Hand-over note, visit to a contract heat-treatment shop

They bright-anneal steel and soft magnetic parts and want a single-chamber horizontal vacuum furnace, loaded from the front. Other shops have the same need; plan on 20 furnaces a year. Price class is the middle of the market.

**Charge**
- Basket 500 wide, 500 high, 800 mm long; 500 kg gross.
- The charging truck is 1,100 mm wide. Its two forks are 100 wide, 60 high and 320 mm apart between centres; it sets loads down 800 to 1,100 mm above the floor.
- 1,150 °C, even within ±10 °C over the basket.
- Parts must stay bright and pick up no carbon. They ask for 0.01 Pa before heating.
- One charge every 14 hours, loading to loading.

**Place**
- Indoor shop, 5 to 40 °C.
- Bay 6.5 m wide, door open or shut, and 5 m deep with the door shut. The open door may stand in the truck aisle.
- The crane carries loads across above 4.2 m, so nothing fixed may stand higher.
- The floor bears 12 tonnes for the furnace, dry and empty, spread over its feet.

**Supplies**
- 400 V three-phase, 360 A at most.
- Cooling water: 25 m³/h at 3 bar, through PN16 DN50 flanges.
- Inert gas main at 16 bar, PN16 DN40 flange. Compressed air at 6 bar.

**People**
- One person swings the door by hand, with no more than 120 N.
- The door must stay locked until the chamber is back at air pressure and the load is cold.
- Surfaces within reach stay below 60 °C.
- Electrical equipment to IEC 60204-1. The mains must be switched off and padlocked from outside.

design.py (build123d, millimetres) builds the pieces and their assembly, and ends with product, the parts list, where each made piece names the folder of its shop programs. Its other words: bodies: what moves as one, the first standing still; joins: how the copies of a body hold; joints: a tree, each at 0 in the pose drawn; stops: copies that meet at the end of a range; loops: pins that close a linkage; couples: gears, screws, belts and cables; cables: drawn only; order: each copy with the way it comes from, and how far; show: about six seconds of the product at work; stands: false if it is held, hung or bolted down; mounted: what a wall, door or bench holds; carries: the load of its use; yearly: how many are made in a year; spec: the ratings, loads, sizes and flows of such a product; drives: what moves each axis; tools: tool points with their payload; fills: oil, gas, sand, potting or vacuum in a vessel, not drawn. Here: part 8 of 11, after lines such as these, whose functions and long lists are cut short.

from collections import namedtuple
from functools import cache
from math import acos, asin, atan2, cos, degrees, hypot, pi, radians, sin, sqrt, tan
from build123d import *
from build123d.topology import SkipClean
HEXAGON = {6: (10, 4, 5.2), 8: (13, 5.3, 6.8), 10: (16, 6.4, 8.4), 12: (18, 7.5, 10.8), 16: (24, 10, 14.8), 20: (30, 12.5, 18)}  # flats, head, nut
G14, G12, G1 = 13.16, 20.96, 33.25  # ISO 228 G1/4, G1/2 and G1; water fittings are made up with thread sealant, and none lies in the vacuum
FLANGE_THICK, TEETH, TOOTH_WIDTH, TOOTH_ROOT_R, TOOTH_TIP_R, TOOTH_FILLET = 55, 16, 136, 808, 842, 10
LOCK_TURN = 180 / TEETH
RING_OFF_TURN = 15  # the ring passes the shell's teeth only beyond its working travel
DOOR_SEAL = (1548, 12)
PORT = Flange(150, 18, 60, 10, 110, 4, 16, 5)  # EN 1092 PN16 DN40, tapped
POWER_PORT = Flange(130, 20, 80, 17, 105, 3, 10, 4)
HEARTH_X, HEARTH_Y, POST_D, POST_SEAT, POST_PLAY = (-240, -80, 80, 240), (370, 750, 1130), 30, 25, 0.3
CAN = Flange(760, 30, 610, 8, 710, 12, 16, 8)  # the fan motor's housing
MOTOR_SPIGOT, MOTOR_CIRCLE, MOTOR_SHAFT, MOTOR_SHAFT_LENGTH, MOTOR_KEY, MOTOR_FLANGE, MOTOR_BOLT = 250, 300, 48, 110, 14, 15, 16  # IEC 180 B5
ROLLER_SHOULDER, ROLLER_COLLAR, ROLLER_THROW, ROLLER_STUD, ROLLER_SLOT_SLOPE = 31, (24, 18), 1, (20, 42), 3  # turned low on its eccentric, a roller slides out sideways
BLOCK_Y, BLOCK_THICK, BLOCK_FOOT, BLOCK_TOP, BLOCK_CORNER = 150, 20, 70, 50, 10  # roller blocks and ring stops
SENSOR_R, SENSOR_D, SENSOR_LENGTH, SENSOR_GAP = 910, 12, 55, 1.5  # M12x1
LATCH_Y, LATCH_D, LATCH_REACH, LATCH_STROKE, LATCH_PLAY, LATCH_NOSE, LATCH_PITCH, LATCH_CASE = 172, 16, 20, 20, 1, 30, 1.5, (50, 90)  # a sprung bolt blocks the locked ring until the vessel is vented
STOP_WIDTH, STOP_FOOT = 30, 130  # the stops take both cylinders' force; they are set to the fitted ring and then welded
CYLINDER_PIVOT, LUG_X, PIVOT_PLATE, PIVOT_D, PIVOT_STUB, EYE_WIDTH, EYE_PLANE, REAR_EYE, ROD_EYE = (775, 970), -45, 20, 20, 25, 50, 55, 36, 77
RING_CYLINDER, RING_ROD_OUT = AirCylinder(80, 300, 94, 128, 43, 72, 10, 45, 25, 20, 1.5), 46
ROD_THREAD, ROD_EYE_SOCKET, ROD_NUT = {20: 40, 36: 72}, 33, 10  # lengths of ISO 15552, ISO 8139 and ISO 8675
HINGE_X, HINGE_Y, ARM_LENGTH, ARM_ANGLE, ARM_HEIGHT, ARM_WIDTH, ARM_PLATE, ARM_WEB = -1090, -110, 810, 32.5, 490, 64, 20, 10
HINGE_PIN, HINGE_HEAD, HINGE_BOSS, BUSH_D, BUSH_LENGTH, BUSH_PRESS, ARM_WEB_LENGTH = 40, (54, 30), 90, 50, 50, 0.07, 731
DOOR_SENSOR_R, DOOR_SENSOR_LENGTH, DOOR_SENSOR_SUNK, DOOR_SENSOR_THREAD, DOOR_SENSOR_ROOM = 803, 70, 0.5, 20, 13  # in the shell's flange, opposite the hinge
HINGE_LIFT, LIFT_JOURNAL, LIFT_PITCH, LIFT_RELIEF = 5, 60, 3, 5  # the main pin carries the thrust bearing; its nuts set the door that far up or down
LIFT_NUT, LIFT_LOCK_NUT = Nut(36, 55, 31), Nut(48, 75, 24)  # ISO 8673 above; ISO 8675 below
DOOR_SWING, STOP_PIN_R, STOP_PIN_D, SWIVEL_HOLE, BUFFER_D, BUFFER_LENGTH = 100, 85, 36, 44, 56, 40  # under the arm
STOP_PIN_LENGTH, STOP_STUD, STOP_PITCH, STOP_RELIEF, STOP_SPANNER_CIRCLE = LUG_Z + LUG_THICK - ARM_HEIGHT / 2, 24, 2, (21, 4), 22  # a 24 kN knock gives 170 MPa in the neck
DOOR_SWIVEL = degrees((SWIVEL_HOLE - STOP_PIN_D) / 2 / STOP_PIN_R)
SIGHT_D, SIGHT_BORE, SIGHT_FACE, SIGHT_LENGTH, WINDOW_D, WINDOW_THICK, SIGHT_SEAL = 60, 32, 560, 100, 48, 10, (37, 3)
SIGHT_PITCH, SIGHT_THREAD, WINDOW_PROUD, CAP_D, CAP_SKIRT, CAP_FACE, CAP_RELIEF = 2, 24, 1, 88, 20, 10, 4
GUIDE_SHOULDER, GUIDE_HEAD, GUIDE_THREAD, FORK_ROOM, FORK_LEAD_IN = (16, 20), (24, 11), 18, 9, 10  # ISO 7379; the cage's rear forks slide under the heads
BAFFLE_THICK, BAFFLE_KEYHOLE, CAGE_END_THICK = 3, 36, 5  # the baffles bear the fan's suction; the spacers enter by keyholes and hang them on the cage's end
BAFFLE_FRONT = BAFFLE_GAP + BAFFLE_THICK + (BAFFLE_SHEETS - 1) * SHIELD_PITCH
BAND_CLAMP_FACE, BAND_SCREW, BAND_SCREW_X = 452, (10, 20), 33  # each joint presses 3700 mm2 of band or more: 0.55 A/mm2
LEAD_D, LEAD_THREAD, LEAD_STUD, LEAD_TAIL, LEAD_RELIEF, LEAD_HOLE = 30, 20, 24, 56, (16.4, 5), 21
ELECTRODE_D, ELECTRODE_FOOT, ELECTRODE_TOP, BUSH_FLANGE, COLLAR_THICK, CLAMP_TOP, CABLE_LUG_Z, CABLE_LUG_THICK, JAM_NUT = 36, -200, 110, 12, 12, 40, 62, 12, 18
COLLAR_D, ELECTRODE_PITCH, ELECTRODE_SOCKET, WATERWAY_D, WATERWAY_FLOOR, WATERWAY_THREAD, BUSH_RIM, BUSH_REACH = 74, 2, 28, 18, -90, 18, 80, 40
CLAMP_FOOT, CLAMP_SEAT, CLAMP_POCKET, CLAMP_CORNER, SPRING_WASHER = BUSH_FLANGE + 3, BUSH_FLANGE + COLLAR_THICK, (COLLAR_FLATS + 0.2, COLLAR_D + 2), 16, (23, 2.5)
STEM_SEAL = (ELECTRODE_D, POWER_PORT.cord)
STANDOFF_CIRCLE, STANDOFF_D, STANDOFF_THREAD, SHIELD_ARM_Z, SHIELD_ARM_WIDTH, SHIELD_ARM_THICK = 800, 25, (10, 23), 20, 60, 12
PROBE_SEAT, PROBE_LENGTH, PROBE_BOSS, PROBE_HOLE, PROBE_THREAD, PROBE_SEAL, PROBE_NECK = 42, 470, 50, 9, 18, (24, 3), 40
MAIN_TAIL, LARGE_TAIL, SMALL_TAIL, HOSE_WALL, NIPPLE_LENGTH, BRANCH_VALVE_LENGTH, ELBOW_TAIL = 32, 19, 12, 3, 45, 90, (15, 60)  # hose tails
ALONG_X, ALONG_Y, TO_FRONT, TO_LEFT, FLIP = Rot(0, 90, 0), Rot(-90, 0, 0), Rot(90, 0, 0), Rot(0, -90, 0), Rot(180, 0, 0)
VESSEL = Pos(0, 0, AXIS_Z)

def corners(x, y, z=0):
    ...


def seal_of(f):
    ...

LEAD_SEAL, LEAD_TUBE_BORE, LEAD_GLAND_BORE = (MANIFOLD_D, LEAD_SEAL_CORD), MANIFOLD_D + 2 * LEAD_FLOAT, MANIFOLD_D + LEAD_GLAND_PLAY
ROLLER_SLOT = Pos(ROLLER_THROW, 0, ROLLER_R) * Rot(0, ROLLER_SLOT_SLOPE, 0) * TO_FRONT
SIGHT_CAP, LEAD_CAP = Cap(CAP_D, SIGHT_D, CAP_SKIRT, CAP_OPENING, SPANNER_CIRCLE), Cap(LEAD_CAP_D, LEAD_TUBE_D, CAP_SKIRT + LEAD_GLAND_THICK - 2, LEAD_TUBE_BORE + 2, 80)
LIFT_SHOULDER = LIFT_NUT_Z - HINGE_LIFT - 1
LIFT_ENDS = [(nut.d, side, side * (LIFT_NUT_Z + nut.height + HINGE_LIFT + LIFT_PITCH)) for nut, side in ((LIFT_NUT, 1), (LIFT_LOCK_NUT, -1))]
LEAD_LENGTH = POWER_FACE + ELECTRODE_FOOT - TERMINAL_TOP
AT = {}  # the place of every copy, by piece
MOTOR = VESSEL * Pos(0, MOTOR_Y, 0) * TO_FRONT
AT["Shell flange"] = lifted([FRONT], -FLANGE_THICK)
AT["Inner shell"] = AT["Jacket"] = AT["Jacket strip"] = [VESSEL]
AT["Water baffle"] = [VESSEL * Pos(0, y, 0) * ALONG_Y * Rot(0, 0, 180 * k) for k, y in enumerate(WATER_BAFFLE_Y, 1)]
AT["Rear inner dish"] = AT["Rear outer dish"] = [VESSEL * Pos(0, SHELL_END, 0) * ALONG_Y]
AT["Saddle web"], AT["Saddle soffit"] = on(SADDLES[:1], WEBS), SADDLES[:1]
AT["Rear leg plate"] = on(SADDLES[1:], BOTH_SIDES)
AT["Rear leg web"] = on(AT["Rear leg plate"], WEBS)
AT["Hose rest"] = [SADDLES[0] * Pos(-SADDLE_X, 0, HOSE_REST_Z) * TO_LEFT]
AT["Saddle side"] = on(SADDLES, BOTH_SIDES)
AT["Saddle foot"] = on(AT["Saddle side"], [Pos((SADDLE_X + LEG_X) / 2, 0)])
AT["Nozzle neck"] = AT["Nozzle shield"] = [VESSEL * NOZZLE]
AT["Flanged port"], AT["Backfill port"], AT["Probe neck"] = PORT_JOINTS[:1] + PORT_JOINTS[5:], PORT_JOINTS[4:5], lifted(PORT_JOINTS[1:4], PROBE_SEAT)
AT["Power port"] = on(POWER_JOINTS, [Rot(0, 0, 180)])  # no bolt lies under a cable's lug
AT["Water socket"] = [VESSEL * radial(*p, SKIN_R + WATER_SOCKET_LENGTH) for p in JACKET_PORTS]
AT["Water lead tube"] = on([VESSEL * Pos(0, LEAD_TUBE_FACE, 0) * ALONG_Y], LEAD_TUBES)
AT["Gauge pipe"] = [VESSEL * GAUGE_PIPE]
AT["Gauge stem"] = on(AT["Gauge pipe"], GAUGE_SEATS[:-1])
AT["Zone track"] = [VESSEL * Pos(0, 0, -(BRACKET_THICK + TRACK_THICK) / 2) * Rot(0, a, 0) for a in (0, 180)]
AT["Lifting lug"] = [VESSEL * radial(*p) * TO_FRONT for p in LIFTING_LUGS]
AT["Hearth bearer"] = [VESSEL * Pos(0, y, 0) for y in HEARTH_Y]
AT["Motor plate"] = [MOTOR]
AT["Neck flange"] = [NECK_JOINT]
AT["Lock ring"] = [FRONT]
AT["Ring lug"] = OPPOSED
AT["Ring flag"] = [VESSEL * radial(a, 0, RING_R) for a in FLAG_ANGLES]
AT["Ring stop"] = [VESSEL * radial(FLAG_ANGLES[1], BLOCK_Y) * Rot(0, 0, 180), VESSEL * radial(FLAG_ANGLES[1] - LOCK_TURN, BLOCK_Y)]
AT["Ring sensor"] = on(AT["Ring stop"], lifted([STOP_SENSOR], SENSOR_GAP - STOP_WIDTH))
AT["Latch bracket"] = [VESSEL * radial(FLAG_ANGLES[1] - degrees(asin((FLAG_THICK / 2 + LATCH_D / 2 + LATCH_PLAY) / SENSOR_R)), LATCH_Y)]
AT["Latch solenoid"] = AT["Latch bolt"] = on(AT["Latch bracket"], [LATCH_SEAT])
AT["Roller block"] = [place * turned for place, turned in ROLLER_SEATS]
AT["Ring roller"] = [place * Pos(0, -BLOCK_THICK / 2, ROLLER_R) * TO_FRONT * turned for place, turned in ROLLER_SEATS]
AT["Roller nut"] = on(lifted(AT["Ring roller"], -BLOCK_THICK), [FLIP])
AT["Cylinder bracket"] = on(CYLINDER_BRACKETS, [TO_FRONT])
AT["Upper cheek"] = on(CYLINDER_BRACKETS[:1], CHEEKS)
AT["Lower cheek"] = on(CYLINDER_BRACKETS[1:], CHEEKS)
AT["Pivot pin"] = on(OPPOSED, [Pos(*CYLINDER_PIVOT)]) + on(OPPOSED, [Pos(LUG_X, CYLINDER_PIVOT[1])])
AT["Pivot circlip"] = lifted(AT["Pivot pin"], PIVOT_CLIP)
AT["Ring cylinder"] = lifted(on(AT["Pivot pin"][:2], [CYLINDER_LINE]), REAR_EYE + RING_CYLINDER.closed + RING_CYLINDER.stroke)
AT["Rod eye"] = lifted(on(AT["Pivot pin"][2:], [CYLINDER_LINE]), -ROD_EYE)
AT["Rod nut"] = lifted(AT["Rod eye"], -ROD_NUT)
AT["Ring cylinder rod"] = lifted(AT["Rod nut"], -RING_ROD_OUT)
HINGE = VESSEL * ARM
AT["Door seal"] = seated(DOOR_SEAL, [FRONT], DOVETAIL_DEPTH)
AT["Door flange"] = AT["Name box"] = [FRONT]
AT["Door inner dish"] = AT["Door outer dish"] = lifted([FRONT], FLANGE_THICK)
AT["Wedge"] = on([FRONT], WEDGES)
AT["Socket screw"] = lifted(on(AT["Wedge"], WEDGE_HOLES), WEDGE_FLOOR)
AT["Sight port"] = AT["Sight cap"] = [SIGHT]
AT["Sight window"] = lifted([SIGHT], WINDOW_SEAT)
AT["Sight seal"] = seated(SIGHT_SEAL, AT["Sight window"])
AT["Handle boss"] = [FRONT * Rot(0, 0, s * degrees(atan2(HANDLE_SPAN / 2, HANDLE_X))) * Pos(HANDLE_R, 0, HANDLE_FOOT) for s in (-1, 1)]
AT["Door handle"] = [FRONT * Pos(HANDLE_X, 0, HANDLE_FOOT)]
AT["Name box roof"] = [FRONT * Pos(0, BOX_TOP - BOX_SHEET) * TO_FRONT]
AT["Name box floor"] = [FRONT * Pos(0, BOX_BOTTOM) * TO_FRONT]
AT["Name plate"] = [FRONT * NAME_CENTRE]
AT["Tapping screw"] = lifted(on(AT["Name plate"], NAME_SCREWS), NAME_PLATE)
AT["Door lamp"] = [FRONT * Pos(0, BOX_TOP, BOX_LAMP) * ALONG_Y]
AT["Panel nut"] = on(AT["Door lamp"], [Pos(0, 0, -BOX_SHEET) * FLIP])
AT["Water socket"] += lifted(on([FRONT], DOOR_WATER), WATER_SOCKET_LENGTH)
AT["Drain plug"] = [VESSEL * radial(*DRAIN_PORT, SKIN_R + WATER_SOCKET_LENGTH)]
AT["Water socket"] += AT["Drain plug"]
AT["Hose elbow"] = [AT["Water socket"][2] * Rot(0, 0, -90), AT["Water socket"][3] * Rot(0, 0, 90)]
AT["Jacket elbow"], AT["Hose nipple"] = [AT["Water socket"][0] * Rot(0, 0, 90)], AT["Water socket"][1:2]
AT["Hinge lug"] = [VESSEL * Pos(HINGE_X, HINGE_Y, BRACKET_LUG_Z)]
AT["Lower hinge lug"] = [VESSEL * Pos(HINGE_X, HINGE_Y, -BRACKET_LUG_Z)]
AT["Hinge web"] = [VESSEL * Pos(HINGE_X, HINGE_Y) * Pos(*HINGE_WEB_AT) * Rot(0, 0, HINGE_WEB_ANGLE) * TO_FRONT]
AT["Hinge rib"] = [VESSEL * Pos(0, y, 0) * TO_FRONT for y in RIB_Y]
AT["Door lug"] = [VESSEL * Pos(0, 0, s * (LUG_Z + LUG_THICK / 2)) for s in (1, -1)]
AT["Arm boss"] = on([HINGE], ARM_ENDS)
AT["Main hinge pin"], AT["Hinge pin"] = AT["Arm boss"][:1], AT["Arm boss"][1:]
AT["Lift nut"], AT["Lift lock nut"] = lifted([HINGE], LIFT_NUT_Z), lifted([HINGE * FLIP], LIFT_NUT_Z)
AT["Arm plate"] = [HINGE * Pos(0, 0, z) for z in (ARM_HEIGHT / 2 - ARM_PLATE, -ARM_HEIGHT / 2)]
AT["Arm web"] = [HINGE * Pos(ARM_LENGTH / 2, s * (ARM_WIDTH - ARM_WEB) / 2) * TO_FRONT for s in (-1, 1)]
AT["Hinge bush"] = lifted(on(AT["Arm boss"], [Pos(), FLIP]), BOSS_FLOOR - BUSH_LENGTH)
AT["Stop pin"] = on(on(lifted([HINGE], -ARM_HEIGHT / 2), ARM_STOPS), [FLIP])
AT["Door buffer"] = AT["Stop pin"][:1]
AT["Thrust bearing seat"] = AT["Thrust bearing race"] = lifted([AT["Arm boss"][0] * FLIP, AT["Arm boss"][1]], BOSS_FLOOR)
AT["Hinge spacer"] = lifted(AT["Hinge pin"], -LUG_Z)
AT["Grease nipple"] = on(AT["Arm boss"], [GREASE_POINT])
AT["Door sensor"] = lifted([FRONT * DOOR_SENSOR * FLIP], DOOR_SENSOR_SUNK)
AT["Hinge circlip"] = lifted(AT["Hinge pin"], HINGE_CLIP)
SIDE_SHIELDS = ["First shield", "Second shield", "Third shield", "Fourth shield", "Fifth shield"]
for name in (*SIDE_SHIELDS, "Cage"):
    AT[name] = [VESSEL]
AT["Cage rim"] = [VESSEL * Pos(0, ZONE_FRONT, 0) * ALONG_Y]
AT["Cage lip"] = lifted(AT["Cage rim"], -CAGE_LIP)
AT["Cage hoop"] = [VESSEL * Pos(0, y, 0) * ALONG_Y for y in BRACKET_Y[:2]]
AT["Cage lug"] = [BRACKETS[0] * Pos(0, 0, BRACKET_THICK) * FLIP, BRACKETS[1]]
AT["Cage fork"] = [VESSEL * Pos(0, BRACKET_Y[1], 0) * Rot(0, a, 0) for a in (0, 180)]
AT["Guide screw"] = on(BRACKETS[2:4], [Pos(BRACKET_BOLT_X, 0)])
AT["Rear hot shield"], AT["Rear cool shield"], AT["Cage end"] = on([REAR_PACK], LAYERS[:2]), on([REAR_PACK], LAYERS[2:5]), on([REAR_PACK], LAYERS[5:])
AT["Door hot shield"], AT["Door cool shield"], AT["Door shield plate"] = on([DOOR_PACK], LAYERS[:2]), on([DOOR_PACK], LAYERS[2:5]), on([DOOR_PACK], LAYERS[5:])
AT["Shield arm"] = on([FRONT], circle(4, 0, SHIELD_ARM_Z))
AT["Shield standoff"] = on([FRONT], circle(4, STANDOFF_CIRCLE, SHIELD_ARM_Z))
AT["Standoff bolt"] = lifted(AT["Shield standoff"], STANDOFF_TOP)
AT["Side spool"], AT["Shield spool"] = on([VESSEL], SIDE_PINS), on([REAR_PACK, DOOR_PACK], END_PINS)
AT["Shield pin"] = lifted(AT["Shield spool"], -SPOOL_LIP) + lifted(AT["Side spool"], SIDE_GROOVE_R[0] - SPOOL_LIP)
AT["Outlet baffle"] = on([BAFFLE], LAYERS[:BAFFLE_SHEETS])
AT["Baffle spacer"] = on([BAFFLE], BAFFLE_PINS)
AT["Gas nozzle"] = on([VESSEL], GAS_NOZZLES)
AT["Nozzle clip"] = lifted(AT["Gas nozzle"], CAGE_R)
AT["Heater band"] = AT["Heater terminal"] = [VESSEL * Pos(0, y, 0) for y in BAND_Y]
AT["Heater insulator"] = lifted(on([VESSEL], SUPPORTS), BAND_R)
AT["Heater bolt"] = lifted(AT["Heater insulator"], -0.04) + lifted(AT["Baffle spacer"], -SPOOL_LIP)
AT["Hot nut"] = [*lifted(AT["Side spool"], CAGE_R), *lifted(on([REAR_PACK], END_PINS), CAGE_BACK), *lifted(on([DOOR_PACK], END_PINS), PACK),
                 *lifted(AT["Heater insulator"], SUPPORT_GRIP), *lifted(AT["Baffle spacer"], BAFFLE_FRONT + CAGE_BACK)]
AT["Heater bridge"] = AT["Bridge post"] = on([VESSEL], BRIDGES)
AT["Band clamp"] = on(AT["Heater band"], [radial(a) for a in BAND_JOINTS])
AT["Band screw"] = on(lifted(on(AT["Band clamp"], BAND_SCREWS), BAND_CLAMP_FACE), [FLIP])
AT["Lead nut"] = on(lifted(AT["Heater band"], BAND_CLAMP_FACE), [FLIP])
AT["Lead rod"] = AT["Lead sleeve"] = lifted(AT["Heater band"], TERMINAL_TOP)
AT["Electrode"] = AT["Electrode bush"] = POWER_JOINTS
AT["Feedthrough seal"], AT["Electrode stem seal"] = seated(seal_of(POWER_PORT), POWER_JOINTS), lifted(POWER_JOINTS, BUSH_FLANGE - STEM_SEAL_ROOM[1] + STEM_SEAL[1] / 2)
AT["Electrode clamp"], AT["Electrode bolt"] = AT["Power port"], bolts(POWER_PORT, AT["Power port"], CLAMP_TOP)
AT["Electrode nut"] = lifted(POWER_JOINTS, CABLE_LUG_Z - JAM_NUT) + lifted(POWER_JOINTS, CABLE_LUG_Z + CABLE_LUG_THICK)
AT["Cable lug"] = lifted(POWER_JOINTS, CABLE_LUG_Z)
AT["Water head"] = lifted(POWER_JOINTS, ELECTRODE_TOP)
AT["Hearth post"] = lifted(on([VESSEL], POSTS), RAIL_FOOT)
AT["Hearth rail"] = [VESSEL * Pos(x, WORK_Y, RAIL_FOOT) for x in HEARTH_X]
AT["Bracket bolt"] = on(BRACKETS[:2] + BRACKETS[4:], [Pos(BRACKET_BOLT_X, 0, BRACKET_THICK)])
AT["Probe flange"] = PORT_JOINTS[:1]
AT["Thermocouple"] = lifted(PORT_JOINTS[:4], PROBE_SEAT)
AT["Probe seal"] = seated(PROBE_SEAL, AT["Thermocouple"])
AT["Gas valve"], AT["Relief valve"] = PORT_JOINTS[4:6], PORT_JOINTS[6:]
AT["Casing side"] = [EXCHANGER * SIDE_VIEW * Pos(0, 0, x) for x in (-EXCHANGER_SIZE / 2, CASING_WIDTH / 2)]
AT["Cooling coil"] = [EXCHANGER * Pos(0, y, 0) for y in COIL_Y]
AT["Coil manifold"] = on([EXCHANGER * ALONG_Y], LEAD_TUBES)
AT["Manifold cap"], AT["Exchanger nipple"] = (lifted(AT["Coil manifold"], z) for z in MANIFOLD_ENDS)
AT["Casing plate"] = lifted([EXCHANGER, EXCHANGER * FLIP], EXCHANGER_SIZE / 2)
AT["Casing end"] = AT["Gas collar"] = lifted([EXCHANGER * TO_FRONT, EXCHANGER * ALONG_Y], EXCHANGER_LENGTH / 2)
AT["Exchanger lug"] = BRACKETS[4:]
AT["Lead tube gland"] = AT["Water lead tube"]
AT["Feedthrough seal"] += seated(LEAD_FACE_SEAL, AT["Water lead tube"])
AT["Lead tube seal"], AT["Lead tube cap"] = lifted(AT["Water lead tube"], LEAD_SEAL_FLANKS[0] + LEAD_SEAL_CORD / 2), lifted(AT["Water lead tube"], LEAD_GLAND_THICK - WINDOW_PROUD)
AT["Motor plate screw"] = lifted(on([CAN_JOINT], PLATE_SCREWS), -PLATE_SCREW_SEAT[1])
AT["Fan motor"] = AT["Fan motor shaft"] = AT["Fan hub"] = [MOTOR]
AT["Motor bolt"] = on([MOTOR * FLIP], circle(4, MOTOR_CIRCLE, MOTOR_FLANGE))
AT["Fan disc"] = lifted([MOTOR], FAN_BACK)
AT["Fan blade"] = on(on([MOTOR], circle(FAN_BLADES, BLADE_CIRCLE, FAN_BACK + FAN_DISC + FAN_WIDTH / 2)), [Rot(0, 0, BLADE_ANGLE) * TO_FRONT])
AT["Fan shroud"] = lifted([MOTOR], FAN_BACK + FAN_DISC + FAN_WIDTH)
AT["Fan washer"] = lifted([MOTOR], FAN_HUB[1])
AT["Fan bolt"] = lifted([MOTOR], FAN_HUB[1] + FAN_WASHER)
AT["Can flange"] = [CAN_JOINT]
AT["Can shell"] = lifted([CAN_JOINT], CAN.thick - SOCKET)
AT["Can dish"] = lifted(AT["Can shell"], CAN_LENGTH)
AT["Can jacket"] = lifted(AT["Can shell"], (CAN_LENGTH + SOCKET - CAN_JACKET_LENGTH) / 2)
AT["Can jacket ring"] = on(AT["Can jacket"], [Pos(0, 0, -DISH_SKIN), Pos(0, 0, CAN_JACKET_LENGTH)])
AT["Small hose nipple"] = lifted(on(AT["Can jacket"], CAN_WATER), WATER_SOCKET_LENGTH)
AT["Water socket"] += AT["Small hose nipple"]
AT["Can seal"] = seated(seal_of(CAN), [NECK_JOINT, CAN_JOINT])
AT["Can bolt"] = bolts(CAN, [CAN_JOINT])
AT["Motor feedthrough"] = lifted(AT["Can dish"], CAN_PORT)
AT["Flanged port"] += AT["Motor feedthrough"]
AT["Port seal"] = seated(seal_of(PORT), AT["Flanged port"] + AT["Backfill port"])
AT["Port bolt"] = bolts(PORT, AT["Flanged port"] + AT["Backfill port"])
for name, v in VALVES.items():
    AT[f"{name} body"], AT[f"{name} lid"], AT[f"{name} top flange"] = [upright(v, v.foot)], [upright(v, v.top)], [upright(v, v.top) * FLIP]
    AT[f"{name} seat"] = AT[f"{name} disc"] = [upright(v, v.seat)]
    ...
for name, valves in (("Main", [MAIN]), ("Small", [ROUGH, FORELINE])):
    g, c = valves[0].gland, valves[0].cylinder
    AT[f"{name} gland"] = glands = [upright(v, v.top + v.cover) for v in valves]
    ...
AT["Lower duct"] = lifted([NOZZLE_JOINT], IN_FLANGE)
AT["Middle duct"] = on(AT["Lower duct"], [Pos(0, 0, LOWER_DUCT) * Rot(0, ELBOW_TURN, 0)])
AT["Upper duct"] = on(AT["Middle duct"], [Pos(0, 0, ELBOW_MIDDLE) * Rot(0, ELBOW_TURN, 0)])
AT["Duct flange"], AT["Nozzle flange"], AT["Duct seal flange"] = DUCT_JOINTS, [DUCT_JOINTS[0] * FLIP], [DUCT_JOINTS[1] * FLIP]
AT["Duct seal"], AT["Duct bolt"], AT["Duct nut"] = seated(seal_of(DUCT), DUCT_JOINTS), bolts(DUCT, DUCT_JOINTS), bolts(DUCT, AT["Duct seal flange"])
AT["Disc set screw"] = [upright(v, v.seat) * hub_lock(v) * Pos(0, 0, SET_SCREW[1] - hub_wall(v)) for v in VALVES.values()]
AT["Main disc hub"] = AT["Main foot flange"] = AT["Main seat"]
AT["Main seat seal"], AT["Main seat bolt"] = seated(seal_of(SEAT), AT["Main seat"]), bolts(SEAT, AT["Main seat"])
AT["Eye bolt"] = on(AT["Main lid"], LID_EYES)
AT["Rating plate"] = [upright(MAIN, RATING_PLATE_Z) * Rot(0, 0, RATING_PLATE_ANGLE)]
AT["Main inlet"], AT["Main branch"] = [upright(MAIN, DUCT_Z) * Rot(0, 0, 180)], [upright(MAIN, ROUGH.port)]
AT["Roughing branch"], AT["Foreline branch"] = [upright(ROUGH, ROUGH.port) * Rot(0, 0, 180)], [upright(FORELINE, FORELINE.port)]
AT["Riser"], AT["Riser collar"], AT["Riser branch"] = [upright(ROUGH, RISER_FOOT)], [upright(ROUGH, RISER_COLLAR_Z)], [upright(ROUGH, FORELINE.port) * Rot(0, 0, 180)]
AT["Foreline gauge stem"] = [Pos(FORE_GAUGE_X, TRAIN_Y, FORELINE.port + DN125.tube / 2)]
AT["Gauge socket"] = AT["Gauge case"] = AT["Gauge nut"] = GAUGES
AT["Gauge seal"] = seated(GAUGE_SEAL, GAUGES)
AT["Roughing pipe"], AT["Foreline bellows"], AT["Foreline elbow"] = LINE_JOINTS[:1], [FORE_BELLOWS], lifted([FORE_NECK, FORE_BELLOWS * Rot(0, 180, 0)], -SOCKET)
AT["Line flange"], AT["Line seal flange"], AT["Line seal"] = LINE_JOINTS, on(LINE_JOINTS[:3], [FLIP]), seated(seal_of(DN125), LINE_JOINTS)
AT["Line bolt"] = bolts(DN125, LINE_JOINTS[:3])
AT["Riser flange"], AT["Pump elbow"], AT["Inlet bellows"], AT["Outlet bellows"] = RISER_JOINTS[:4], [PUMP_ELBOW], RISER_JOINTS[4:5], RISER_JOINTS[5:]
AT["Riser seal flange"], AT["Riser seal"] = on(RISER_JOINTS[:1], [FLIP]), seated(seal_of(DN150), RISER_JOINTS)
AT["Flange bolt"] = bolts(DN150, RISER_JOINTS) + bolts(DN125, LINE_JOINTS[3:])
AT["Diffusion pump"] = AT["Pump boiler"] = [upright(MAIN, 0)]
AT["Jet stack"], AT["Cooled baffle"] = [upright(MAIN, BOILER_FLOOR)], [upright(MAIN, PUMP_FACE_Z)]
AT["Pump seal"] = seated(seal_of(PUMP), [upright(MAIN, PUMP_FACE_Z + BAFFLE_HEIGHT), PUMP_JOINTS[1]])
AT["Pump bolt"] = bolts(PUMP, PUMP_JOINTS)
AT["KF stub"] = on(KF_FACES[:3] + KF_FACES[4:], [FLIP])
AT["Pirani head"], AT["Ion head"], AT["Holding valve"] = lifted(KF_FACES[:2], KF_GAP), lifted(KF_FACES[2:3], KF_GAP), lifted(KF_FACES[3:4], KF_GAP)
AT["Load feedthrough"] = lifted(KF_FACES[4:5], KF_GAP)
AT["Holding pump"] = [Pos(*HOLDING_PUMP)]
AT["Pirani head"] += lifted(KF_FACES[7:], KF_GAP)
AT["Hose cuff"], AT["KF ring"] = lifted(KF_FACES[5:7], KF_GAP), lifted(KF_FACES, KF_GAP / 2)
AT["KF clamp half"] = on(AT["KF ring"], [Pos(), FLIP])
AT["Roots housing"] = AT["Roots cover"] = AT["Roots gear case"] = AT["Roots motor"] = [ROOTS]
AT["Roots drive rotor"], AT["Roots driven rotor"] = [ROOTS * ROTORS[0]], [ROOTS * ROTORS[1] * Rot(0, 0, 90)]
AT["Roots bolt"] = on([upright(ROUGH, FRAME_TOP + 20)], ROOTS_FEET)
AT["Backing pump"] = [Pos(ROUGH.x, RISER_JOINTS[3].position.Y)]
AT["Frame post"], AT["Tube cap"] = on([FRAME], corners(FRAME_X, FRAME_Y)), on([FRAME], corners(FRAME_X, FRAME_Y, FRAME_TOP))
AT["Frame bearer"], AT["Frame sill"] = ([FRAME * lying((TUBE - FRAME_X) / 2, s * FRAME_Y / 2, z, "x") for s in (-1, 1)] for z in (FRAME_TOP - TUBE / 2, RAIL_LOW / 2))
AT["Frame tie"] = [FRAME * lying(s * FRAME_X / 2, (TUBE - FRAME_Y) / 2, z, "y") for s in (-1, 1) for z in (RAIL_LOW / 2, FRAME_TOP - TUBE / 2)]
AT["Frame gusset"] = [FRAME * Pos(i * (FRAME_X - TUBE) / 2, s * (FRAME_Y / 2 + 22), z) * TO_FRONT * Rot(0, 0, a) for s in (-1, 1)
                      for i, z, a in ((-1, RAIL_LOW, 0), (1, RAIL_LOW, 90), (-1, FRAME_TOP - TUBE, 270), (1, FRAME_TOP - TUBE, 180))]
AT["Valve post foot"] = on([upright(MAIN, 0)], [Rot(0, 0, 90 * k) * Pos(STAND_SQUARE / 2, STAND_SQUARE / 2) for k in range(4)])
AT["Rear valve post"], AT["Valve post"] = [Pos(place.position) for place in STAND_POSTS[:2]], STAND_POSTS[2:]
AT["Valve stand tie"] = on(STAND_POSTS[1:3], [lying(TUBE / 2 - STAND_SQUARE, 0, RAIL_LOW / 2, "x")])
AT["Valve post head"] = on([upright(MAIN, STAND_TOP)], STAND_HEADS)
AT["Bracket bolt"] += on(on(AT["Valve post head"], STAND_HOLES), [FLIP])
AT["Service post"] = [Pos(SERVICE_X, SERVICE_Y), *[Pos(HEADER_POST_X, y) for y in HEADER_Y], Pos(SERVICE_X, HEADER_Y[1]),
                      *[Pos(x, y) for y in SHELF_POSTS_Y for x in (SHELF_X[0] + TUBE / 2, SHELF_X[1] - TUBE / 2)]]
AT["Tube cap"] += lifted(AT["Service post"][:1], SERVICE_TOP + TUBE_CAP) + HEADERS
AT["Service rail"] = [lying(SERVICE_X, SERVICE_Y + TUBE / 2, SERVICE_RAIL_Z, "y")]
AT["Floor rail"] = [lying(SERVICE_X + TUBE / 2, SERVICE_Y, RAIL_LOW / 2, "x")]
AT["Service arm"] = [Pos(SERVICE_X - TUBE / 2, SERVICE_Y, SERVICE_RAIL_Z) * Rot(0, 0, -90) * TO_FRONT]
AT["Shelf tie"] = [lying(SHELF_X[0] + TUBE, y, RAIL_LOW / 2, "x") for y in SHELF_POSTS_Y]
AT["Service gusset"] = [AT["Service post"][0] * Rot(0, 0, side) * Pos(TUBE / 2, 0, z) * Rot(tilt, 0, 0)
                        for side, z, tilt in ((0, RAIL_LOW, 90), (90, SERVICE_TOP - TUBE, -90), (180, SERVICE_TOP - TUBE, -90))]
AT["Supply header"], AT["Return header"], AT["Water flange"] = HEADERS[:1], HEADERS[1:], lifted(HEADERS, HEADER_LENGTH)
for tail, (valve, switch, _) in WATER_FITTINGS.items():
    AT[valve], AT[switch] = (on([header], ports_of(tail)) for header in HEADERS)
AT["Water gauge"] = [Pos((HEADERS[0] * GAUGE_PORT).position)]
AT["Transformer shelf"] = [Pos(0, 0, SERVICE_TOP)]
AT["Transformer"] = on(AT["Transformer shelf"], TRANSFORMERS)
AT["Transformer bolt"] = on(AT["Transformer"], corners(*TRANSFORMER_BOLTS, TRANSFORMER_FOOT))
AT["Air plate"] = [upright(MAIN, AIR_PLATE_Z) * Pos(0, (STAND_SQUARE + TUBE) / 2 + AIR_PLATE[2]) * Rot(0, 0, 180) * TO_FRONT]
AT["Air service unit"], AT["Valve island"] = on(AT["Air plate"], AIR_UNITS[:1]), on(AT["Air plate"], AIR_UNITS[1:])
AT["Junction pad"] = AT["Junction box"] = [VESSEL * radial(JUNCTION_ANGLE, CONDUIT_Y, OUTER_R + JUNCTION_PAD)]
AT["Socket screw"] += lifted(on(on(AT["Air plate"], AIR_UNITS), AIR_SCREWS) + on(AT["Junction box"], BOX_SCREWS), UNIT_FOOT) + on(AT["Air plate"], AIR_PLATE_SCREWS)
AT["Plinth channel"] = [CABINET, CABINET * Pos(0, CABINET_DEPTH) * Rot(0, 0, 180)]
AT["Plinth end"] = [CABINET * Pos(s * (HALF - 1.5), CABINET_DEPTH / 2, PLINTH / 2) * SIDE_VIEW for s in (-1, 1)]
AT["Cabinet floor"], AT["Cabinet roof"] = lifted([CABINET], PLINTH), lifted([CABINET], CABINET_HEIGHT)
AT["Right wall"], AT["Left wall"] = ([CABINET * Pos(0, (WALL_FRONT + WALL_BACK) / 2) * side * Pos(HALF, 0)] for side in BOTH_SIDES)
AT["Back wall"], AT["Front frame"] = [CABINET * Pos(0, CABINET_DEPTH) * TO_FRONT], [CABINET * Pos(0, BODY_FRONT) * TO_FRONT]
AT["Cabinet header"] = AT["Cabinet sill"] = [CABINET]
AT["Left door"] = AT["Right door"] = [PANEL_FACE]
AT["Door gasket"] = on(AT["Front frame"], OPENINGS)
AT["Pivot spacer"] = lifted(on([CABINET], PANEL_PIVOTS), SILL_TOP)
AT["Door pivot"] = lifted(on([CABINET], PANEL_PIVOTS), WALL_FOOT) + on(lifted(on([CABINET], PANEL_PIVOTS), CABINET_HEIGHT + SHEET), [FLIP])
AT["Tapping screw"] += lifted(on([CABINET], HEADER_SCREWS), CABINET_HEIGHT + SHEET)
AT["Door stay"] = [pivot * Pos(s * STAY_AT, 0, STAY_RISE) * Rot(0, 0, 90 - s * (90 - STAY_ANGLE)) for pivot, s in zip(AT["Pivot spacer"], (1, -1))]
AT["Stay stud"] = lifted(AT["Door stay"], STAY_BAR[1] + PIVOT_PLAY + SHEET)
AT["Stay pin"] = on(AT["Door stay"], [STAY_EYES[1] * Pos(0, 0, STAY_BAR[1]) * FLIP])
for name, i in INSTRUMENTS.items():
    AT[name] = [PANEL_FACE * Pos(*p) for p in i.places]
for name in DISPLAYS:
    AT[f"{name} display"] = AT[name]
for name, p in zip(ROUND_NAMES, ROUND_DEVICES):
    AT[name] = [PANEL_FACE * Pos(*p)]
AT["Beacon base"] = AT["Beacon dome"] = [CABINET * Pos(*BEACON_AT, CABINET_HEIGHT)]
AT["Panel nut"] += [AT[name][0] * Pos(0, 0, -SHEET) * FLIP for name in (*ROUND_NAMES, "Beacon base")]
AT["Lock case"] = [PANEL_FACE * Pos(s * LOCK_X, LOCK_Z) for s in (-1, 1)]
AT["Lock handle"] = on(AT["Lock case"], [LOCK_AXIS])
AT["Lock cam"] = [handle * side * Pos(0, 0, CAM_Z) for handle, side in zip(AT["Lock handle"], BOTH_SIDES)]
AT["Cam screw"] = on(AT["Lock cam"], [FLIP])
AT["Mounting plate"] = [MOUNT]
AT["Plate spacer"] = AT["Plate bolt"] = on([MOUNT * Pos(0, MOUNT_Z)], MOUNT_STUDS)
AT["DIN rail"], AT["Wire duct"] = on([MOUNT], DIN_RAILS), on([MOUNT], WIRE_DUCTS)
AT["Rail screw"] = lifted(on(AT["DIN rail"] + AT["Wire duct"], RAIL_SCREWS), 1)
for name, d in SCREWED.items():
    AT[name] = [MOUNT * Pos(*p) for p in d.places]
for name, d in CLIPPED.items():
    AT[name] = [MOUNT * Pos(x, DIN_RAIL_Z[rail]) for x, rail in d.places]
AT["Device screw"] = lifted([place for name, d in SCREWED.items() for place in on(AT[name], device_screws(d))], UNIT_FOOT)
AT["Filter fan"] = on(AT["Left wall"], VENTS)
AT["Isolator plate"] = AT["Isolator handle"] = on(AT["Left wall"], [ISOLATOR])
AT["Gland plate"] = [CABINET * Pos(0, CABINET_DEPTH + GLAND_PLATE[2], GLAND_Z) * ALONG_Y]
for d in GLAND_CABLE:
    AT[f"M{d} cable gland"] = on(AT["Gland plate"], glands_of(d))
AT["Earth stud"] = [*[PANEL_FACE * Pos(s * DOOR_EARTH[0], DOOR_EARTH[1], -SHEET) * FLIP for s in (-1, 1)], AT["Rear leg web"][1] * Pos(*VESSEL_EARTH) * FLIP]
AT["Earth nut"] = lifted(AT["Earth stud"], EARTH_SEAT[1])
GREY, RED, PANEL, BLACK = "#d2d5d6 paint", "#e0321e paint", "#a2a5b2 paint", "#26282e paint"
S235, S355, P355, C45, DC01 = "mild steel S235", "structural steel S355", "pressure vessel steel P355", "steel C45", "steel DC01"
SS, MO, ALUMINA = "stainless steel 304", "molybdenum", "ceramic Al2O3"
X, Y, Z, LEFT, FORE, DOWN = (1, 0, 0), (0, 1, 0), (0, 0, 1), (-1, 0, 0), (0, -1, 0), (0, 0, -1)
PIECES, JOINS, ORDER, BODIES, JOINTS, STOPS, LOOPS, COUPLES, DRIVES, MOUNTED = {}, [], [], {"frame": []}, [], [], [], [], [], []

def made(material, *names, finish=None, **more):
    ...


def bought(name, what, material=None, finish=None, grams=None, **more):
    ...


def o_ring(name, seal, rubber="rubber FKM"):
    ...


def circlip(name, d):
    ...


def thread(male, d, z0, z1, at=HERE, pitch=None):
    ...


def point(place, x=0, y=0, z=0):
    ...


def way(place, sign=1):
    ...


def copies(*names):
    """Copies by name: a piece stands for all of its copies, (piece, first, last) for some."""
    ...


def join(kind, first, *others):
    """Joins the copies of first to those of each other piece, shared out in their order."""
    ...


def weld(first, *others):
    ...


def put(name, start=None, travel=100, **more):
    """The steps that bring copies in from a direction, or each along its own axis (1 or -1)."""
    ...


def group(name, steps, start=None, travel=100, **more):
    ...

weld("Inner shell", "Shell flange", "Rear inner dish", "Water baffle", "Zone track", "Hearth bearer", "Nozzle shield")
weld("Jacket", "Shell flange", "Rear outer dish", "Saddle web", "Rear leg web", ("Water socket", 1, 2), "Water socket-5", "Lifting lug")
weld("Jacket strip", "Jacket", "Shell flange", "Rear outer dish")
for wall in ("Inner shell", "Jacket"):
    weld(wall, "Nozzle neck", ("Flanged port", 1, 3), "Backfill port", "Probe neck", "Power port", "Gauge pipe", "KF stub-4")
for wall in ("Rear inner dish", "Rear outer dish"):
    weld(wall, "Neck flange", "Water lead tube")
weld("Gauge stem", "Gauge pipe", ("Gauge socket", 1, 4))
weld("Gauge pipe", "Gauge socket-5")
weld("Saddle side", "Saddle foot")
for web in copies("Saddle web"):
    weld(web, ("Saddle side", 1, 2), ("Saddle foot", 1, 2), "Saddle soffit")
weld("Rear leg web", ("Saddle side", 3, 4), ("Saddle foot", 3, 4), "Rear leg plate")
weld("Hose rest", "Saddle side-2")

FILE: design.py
ORDER += group("vessel", [
    *put("Inner shell"), *put(["Zone track", "Nozzle shield"], FORE, 2200), *put("Shell flange", FORE), *put("Rear inner dish", Y), *put("Water baffle", Y, 2600),
    *put("Jacket", Y, 2700), *put("Jacket strip", DOWN), *put("Rear outer dish", Y, 500), *put(["Neck flange", "Water lead tube"], Y, 200),
    *put("Nozzle neck", 1, 300), *put("Nozzle flange", -1), *put([("Flanged port", 1, 3), "Backfill port", "Probe neck"], 1), *put("Power port", 1),
    *put(("Water socket", 1, 2), 1), *put("Gauge pipe", X, 200), *put("Gauge socket-5", Z), *put("Gauge stem", Z), *put(("Gauge socket", 1, 4), Z),
    *put("Water socket-5", 1), *put("KF stub-4", -1), *put("Lifting lug", Z), *put("Junction pad", 1), *put("Hearth bearer", FORE, 1300),
    *put(["Saddle web", "Rear leg web"], DOWN, 500), *put(["Saddle soffit", "Rear leg plate"], DOWN, 700), *put(["Saddle side-1", "Saddle side-3"], X, 300),
    *put(["Saddle side-2", "Saddle side-4"], LEFT, 300), *put("Saddle foot", DOWN), *put("Hose rest", LEFT), *put("Earth stud-3", 1, 30),
    *put(["Roller block", "Latch bracket"], 1), *put("Upper cheek", 1), *put("Lower cheek", 1), *put("Cylinder bracket", FORE), *put(("Pivot pin", 1, 2), FORE),
    *put("Hinge rib", LEFT), *group("hinge bracket", [*put("Hinge web"), *put("Hinge lug", Z), *put("Lower hinge lug", DOWN)], LEFT)])


# Lock ring, door and hinge
made(P355, "Lock ring", finish=RED)
made(S355, "Ring lug", "Ring flag", "Hinge lug", "Lower hinge lug", "Hinge web", "Arm boss", "Arm plate", "Arm web", finish=RED)
made(S355, "Ring stop", "Latch bracket", "Roller block", "Cylinder bracket", "Upper cheek", "Lower cheek", "Door lug", "Handle boss", "Pivot pin")
made(P355, "Door flange", "Door outer dish")
made(SS, "Door inner dish")
made(C45, "Wedge")
made(C45, "Hinge pin", finish=RED)
made(C45, "Main hinge pin", finish=RED, threads=[t for d, side, end in LIFT_ENDS for t in thread(True, d, side * (LIFT_SHOULDER + LIFT_RELIEF), end, pitch=LIFT_PITCH)])
made(C45, "Stop pin", finish="blackened steel", threads=thread(True, STOP_STUD, -STOP_RELIEF[1], -ARM_PLATE - STOP_RELIEF[1], pitch=STOP_PITCH))  # with thread-locking compound
made("bronze CuSn12", "Hinge bush", "Hinge spacer")
for tube, cap, c in (("Sight port", "Sight cap", SIGHT_CAP), ("Water lead tube", "Lead tube cap", LEAD_CAP)):
    made(SS, tube, threads=thread(True, c.thread, 0, -SIGHT_THREAD, pitch=SIGHT_PITCH))
    made(SS, cap, threads=thread(False, c.thread, -c.skirt, WINDOW_PROUD - CAP_RELIEF, pitch=SIGHT_PITCH))
made(S235, "Door handle", finish=RED)
made(DC01, "Name box", "Name box roof", "Name box floor", finish=RED)
made("aluminium 6061-T6", "Name plate", finish="anodised aluminium")


def air_cylinder(body, rod, c, out, grams):
    what = f"ISO 15552 air cylinder {c.bore} x {c.stroke}, rod out {out}, two reed switches, {0.6 * pi * c.bore ** 2 / 4:.0f} N at 6 bar"
    bought(body, what, "aluminium", RED, grams[0], threads=thread(False, c.screw, 0, -1.6 * c.screw, corners(c.screws, c.screws)))
    bought(rod, what, "chromed steel C45", "chrome", grams[1], threads=thread(True, c.thread, out, out + ROD_THREAD[c.thread], pitch=c.pitch))


air_cylinder("Ring cylinder", "Ring cylinder rod", RING_CYLINDER, RING_ROD_OUT, (4400, 1900))
bought("Rod eye", "rod eye M20x1.5, bore 20", C45, RED, 800, threads=thread(False, RING_CYLINDER.thread, 0, ROD_EYE_SOCKET, pitch=RING_CYLINDER.pitch))
bought("Rod nut", "thin piston rod nut M20x1.5", "steel", "zinc steel", 36, threads=thread(False, RING_CYLINDER.thread, 0, ROD_NUT, pitch=RING_CYLINDER.pitch))
for name, grip in (("Ring sensor", STOP_WIDTH - SENSOR_GAP), ("Door sensor", FLANGE_THICK - DOOR_SENSOR_SUNK)):
    bought(name, "inductive sensor M12x1, flush, switches at 4 mm, 24 V PNP", "brass", "nickel plated", 30, threads=thread(True, SENSOR_D, 0, grip, pitch=1))
LATCH = f"solenoid locking bolt {LATCH_D} x {LATCH_STROKE}, spring locks, 24 V 30 W, with position contact"
bought("Latch solenoid", LATCH, "steel", "zinc steel", 1100, threads=thread(True, LATCH_NOSE, 0, -BLOCK_THICK, pitch=LATCH_PITCH))
bought("Latch bolt", LATCH, "hardened steel 42CrMo4", "steel", 235)
bought("Grease nipple", "grease nipple M8x1, DIN 71412 A, straight", "zinc steel", "zinc steel", 4.4, threads=thread(True, 8, -5.5, 0, pitch=1))
bought("Ring roller", "flanged track roller 52 on an eccentric stud M20x1.5, 30 kN static", "bearing steel 100Cr6", "steel", 560, threads=thread(True, ROLLER_STUD[0], -ROLLER_COLLAR[1], -ROLLER_STUD[1], pitch=1.5))
bought("Roller nut", "serrated flange nut M20x1.5", "steel", "zinc steel", 85, threads=thread(False, ROLLER_STUD[0], 0, ROLLER_STUD[0], pitch=1.5))
for name, kind, nut, grams in (("Lift nut", "hexagon nut", LIFT_NUT, 390), ("Lift lock nut", "thin hexagon nut", LIFT_LOCK_NUT, 580)):
    bought(name, f"{kind} M{nut.d}x{LIFT_PITCH}", "steel", RED, grams, threads=thread(False, nut.d, 0, nut.height, pitch=LIFT_PITCH))
circlip("Pivot circlip", PIVOT_D)
circlip("Hinge circlip", HINGE_PIN)
o_ring("Door seal", DOOR_SEAL, "rubber NBR")  # 50 Shore A: 16 kN squeeze it home, 3400 N m at the ring over greased wedges
o_ring("Sight seal", SIGHT_SEAL)
bought("Socket screw", "ISO4762 M6x12")
bought("Tapping screw", "TAPPING 4.8x13")
bought("Door buffer", f"polyurethane tube {STOP_PIN_D} x {BUFFER_D}, {BUFFER_LENGTH} long, 90 Shore A", "TPU", "#e0321e rubber")
bought("Sight window", "quartz window 48 x 10", "quartz glass", "clear", 40)
bought("Door lamp", "signal lamp 24 V 2 W, red, M22", "PC", "#d01838 plastic", 120, threads=thread(True, 22, 0, -20, pitch=1))
bought("Panel nut", "panel nut M22x1", "PA6-GF30", "black plastic", 3, threads=thread(False, 22, 0, 6, pitch=1))
for name, tail in (("Hose elbow", SMALL_TAIL), ("Jacket elbow", LARGE_TAIL)):
    bought(name, f"push-lock hose elbow G1/2 x {tail}", SS, "stainless", 140, threads=thread(True, G12, 0, -14))
bought("Drain plug", "screw plug DIN910 G1/2, steel, hexagon head 19", "steel", "zinc steel", 74, threads=thread(True, G12, 0, -14))
for name in ("Thrust bearing seat", "Thrust bearing race"):
    bought(name, "axial ball bearing ISO 104 size 51208, greased", "bearing steel 100Cr6", "steel", 140)
weld("Jacket", "Roller block", "Ring stop", "Latch bracket", "Upper cheek", "Hinge rib", "Hinge lug", "Lower hinge lug")
for name in ("Hinge web", "Hinge rib"):
    weld(name, "Hinge lug", "Lower hinge lug")
weld("Upper cheek", "Cylinder bracket-1")
weld("Lower cheek", "Cylinder bracket-2", "Saddle web-1")
weld("Cylinder bracket", ("Pivot pin", 1, 2))
weld("Ring lug", "Lock ring", ("Pivot pin", 3, 4))

weld("Ring flag", "Lock ring")
weld("Door inner dish", "Door flange", "Sight port")
weld("Door outer dish", "Door flange", "Sight port", "Door lug", "Handle boss", "Name box roof", "Name box floor", ("Water socket", 3, 4))
weld("Name box", "Name box roof", "Name box floor")
weld("Door handle", "Handle boss")
for name in copies("Arm plate"):
    weld(name, "Arm boss", "Arm web")
for name in ("Pivot", "Hinge"):
    join("snap", f"{name} circlip", f"{name} pin")  # spread with pliers and let into its groove
join("press", "Hinge pin", "Door lug-1")
join("press", "Hinge bush", "Arm boss")
join("glue", "Door buffer", "Stop pin-1")
BODIES["ring"] = copies("Lock ring", "Ring lug", "Ring flag", ("Pivot pin", 3, 4), ("Pivot circlip", 3, 4))
BODIES["latch"] = copies("Latch bolt")
BODIES["arm"] = copies("Arm boss", "Arm plate", "Arm web", "Hinge bush", "Stop pin", "Door buffer", "Thrust bearing seat", "Grease nipple")
BODIES["door"] = copies("Door flange", "Door inner dish", "Door outer dish", "Wedge", ("Socket screw", 1, 32), "Sight port", "Sight cap", "Sight window", "Sight seal",
                        "Handle boss", "Door handle", "Name box", "Name box roof", "Name box floor", "Name plate", ("Tapping screw", 1, 4), "Door lamp", "Panel nut-1",
                        ("Water socket", 3, 4), "Hose elbow", "Door lug", "Hinge pin", "Hinge circlip", "Hinge spacer", "Thrust bearing race-2")
UNLOCKED_LUG = (Rot(0, 0, -LOCK_TURN) * Pos(LUG_X, CYLINDER_PIVOT[1])).position - Vector(*CYLINDER_PIVOT)
LOCK_STROKE = CYLINDER_PIVOT[0] - LUG_X - UNLOCKED_LUG.length
UNLATCHED = {"ring latch": LATCH_STROKE}
JOINTS += [
    {"name": "ring latch", "type": "slide", "on": "frame", "moves": "latch", "at": point(AT["Latch bolt"][0]), "axis": Y, "range": [0, LATCH_STROKE]},
    {"name": "lock ring", "type": "hinge", "on": "frame", "moves": "ring", "at": point(VESSEL), "axis": Y, "range": [0, LOCK_TURN], "after": UNLATCHED},
    {"name": "door swing", "type": "hinge", "on": "frame", "moves": "arm", "at": point(HINGE), "axis": DOWN, "range": [0, DOOR_SWING],
     "after": {**UNLATCHED, "lock ring": LOCK_TURN}},  # both pins stand plumb, so the door stays where it is left
    {"name": "door swivel", "type": "hinge", "on": "arm", "moves": "door", "at": point(HINGE, ARM_LENGTH), "axis": Z, "range": [-DOOR_SWIVEL, DOOR_SWIVEL],
     "after": {**UNLATCHED, "lock ring": LOCK_TURN, "door swing": 60}}]  # the door swivels by degrees as it leaves the ring
for k, side in enumerate(("upper", "lower"), 1):
    BODIES[f"{side} cylinder"] = [f"Ring cylinder-{k}"]
    BODIES[f"{side} rod"] = [f"Ring cylinder rod-{k}", f"Rod nut-{k}", f"Rod eye-{k}"]
    JOINTS += [
        {"name": f"{side} pivot", "type": "hinge", "on": "frame", "moves": f"{side} cylinder", "at": point(AT["Pivot pin"][k - 1], z=EYE_PLANE), "axis": Y},
        {"name": f"{side} stroke", "type": "slide", "on": f"{side} cylinder", "moves": f"{side} rod", "at": point(AT["Ring cylinder"][k - 1]),
         "axis": way(AT["Ring cylinder"][k - 1], -1), "range": [0, LOCK_STROKE]}]
    LOOPS.append({"between": [f"{side} rod", "ring"], "at": point(AT["Pivot pin"][k + 1], z=EYE_PLANE), "axis": Y})
STOPS += [*[{"joint": "ring latch", "at": at, "between": ["Latch bolt-1", "Latch solenoid-1"]} for at in (0, LATCH_STROKE)],
          {"joint": "lock ring", "at": 0, "between": ["Ring flag-2", "Ring stop-1"]},
          {"joint": "lock ring", "at": LOCK_TURN, "between": ["Ring flag-2", "Ring stop-2"]},
          {"joint": "door swing", "at": 0, "between": ["Door flange-1", "Shell flange-1"]},
          {"joint": "door swing", "at": DOOR_SWING, "between": ["Door buffer-1", "Lower hinge lug-1"]},
          *[{"joint": "door swivel", "at": s * DOOR_SWIVEL, "between": ["Door lug-2", "Stop pin-2"]} for s in (-1, 1)]]
DRIVES.append({"joint": "lock ring", "by": ["Ring cylinder-1", "Ring cylinder rod-1"], "rated": 5280, "peak": 5850, "speed": 6, "brake": False})
DRIVES.append({"joint": "ring latch", "by": ["Latch solenoid-1", "Latch bolt-1"], "rated": 20, "peak": 40, "speed": 100, "brake": False})
ARM_OUT = way(AT["Arm web"][0])
RING_STEPS = [
    *put("Door sensor", Y),
    *group("lock ring", [*put("Lock ring"), *put("Ring lug-1", Z), *put("Ring lug-2", DOWN), *put("Ring flag", 1), *put(("Pivot pin", 3, 4), FORE)],
           FORE, 400, turn={"at": point(VESSEL), "axis": Y, "angle": RING_OFF_TURN}),
    *[step for k, p in enumerate(AT["Roller block"], 1)
      for step in put(f"Ring roller-{k}", path=[[BLOCK_FOOT * v for v in way(p * ROLLER_SLOT * ALONG_X)], [0, 30, 0], [100 * v for v in way(p)]])
      + put(f"Roller nut-{k}", path=[[0, 30, 0], [50 * v for v in way(p * ALONG_X)], [100 * v for v in way(p)]])],
    *put("Ring stop", 1), *put("Ring sensor", 1, 60), *put(["Latch solenoid", "Latch bolt"], Y, 50),
    *[step for k in (1, 2) for step in group(f"ring cylinder {k}", [*put([f"Ring cylinder-{k}", f"Ring cylinder rod-{k}"]), *put(f"Rod nut-{k}", 1), *put(f"Rod eye-{k}", 1)], FORE, 200)],
    *put("Pivot circlip", FORE), *put("Door seal", FORE, 200)]
DOOR_STEPS = [
    *put("Door flange"), *put("Door inner dish", FORE), *put("Door outer dish", FORE, 500), *put("Sight port", FORE), *put(("Water socket", 3, 4), 1),
    *put("Door lug", FORE), *put("Handle boss", FORE), *put("Door handle", FORE), *put("Name box floor", FORE),
    *put("Name box roof", FORE), *put("Name box", FORE, 200), *put("Shield arm", Y)]
DOOR_FITTINGS = [
    *put("Wedge", FORE), *put(("Socket screw", 1, 32), FORE), *put("Sight seal", FORE), *put("Sight window", FORE), *put("Sight cap", FORE), *put("Door lamp", Z),
    *put("Panel nut-1", path=[[0, 0, -120], [0, -200, 0]]), *put("Name plate", FORE), *put(("Tapping screw", 1, 4), FORE), *put("Hose elbow", 1)]
HINGE_STEPS = [
    *group("hinge arm", [*put("Arm plate-2"), *put("Arm boss", Z), *put("Arm web", Z, 600), *put("Arm plate-1", Z),
                         *put("Hinge bush", 1), *put("Grease nipple", 1),
                         *put(["Thrust bearing seat", "Thrust bearing race"], 1), *put("Hinge spacer", DOWN)], ARM_OUT, 300),
    *put("Hinge pin", Z, 700), *put("Hinge circlip", DOWN), *put("Main hinge pin", DOWN, 700), *put("Lift nut", Z), *put("Lift lock nut", DOWN),
    *put("Stop pin", DOWN), *put("Door buffer", DOWN)]


# Hot zone and gas cooling; the heaters and what touches them are of the lanthanated grade
made(MO, *SIDE_SHIELDS[:2], "Rear hot shield", "Door hot shield", "Outlet baffle", "Gas nozzle", "Heater band", "Heater terminal", "Heater bridge", "Band clamp", "Hearth post", "Hearth rail")
made(SS, *SIDE_SHIELDS[2:], "Cage", "Cage rim", "Cage hoop", "Cage lip", "Cage lug", "Cage fork", "Cage end", "Rear cool shield", "Door cool shield", "Door shield plate", "Shield arm", "Shield standoff",
     "Probe flange", "Coil manifold", "Manifold cap", "Casing side", "Casing plate", "Casing end", "Gas collar", "Exchanger lug", "Lead tube gland")
made(ALUMINA, "Shield spool", "Side spool", "Baffle spacer", "Heater insulator", "Bridge post", "Lead sleeve", "Electrode bush")
made(MO, "Lead rod", threads=thread(True, LEAD_THREAD, -LEAD_RELIEF[1], -LEAD_TAIL) + thread(True, LEAD_THREAD, LEAD_LENGTH + LEAD_RELIEF[1], LEAD_LENGTH + LEAD_STUD))
made("copper", "Electrode", threads=thread(False, LEAD_THREAD, ELECTRODE_FOOT, ELECTRODE_FOOT + ELECTRODE_SOCKET)
     + thread(True, ELECTRODE_D, ELECTRODE_TOP, CLAMP_TOP, pitch=ELECTRODE_PITCH) + thread(False, G12, ELECTRODE_TOP, ELECTRODE_TOP - WATERWAY_THREAD))
made("G10 laminate", "Electrode clamp", finish="#a9b478 plastic")
made(S355, "Fan hub", "Fan disc", "Fan shroud", "Fan blade", "Fan washer", finish="nickel plated")
made(P355, "Can flange", "Can shell", "Can dish", "Can jacket", "Can jacket ring")
bought("Shield pin", "molybdenum bolt M6x65", MO, "stainless", 21, threads=thread(True, 6, 38, 65))
bought("Heater bolt", "lanthanated molybdenum bolt M6x110", MO, "stainless", 35, threads=thread(True, 6, 92, 110))
bought("Band screw", "lanthanated molybdenum hexagon bolt M10x20", MO, "stainless", 30, threads=thread(True, BAND_SCREW[0], 0, -BAND_SCREW[1]))
bought("Lead nut", "lanthanated molybdenum nut M20", MO, "stainless", 85, threads=thread(False, LEAD_THREAD, 0, HEXAGON[LEAD_THREAD][2]))
bought("Hot nut", "molybdenum nut M6", MO, "stainless", 3, threads=thread(False, 6, 0, 5.2))
bought("Nozzle clip", "molybdenum retaining ring 56 x 2", MO, "stainless", 12, flexible=True)
bought("Electrode nut", "brass thin nut M36x2", "brass", "brass", 240, threads=thread(False, ELECTRODE_D, 0, JAM_NUT, pitch=2))
bought("Cable lug", "lug of a water-cooled cable, 2000 A", "copper", "tinned copper", 1200)
bought("Water head", "cooling cascade G1/2 with dip tube", "brass", "nickel plated", 320, threads=thread(True, G12, 0, -14))
bought("Thermocouple", "thermocouple type S, 8 x 470, vacuum gland G1/2, 1600 C", SS, "light grey paint", 600, threads=thread(True, G12, 0, -14))
bought("Gas valve", "angle valve DN40 PN16, air to open, spring shuts", SS, "stainless", 8500)
bought("Relief valve", "vacuum-tight safety valve DN40, 1.2 bar", SS, "stainless", 6500)
bought("Cooling coil", "finned serpentine of seamless stainless tube 25 x 1.5, six passes of 600, copper fins 90 at 3.5, two end plates", SS, "stainless", 19000)
FAN_MOTOR = "IEC flange motor 180M B5, 22 kW, 2940 rpm, 400 V, wound for vacuum, with thermistors"
bought("Fan motor", FAN_MOTOR, "cast iron", "#4a6078 paint", 130000)
bought("Fan motor shaft", FAN_MOTOR, C45, "steel", 48000, threads=thread(False, 16, MOTOR_SHAFT_LENGTH, MOTOR_SHAFT_LENGTH - 36))
bought("Motor feedthrough", "electrical feedthrough, 3 x 50 A, 690 V, with earth pin and thermistor pair, flange 150", SS, "stainless", 3200)
bought("Standoff bolt", "stainless flange bolt M10 x 20", SS, "stainless", 30, threads=thread(True, STANDOFF_THREAD[0], 0, -20))
bought("Guide screw", "stainless shoulder screw 16 x 20, thread M12", SS, "stainless", 85, threads=thread(True, 12, 0, -GUIDE_THREAD))
bought("Motor plate screw", "ISO4762 M12x35")
bought("Bracket bolt", "ISO4017 M12x30")
bought("Port bolt", "ISO4017 M16x35")
bought("Motor bolt", "ISO4017 M16x40")
bought("Fan bolt", "self-locking serrated flange bolt M16 x 40, class 10.9", "steel", "blackened steel", 115, threads=thread(True, 16, 0, -40))
bought("Can bolt", "ISO4017 M16x80")
bought("Electrode bolt", "hexagon bolt M10 x 60, class 8.8, with captive conical spring washer", "steel", "zinc steel", 55, threads=thread(True, POWER_PORT.bolt, -30, SPRING_WASHER[1] - 60))
o_ring("Feedthrough seal", seal_of(POWER_PORT))
o_ring("Electrode stem seal", STEM_SEAL)
o_ring("Port seal", seal_of(PORT))
o_ring("Can seal", seal_of(CAN))
o_ring("Probe seal", PROBE_SEAL)
o_ring("Lead tube seal", LEAD_SEAL)
weld("Cage", "Cage rim", "Cage hoop", "Cage end", "Cage lug", "Cage fork")
weld("Cage hoop-1", "Cage lug")
weld("Cage hoop-2", "Cage fork")
weld("Cage rim", "Cage lip")
weld("Shield arm", "Door flange")
weld("Shield standoff", "Door shield plate")
for name in copies("Casing side"):
    weld(name, "Casing plate", "Casing end")
for name in ("Casing side-2", *copies("Coil manifold")):
    weld(name, "Cooling coil")  # the water's way is welded throughout, and leak-tested on the bench
weld("Coil manifold", "Manifold cap")
weld("Casing side-1", "Exchanger lug-2", "Exchanger lug-4")
weld("Casing side-2", "Exchanger lug-1", "Exchanger lug-3")
weld("Casing end", "Gas collar")
weld("Fan disc", "Fan hub", "Fan blade")
weld("Fan shroud", "Fan blade")
weld("Can shell", "Can flange", "Can dish", "Can jacket ring")
weld("Can jacket", "Can jacket ring", ("Water socket", 6, 7))
weld("Can dish", "Flanged port-4")
join("rests", "Hearth rail", "Hearth post")
JOINS += [[name, f"Hearth bearer-{k % len(HEARTH_Y) + 1}", "rests"] for k, name in enumerate(copies("Hearth post"))]
BODIES["fan"] = copies("Fan motor shaft", "Fan hub", "Fan disc", "Fan blade", "Fan shroud", "Fan washer", "Fan bolt")

JOINTS.append({"name": "fan", "type": "hinge", "on": "frame", "moves": "fan", "at": point(MOTOR), "axis": Y})
DRIVES.append({"joint": "fan", "by": ["Fan motor-1", "Fan motor shaft-1"], "rated": 71, "peak": 150, "speed": 17640, "brake": False})


def end_pack(spool, first, last, shields):
    """The discs go into the first spool, and the other spools into their notches."""
    outward = lambda k, sign=1: way(AT[spool][k - 1] * ALONG_X, sign)
    return [*put(f"{spool}-{first}"), *put(shields, outward(first, -1)), *[step for k in range(first + 1, last + 1) for step in put(f"{spool}-{k}", outward(k))]]


def through_keyhole(name, k, sign=1):
    """A baffle spacer's grooved end passes through the keyholes, and its necks slide inward into the slots."""
    spacer = AT["Baffle spacer"][k - 1]
    return put(name, path=[list(way(spacer * ALONG_X, sign * BAFFLE_KEYHOLE)), list(way(spacer, sign * BAFFLE_FRONT))])


BODIES["door"] += copies("Shield arm", "Shield standoff", "Standoff bolt", "Door shield plate", "Door hot shield", "Door cool shield",
                         ("Shield pin", 7, 12), ("Hot nut", 19, 24), ("Shield spool", 7, 12))
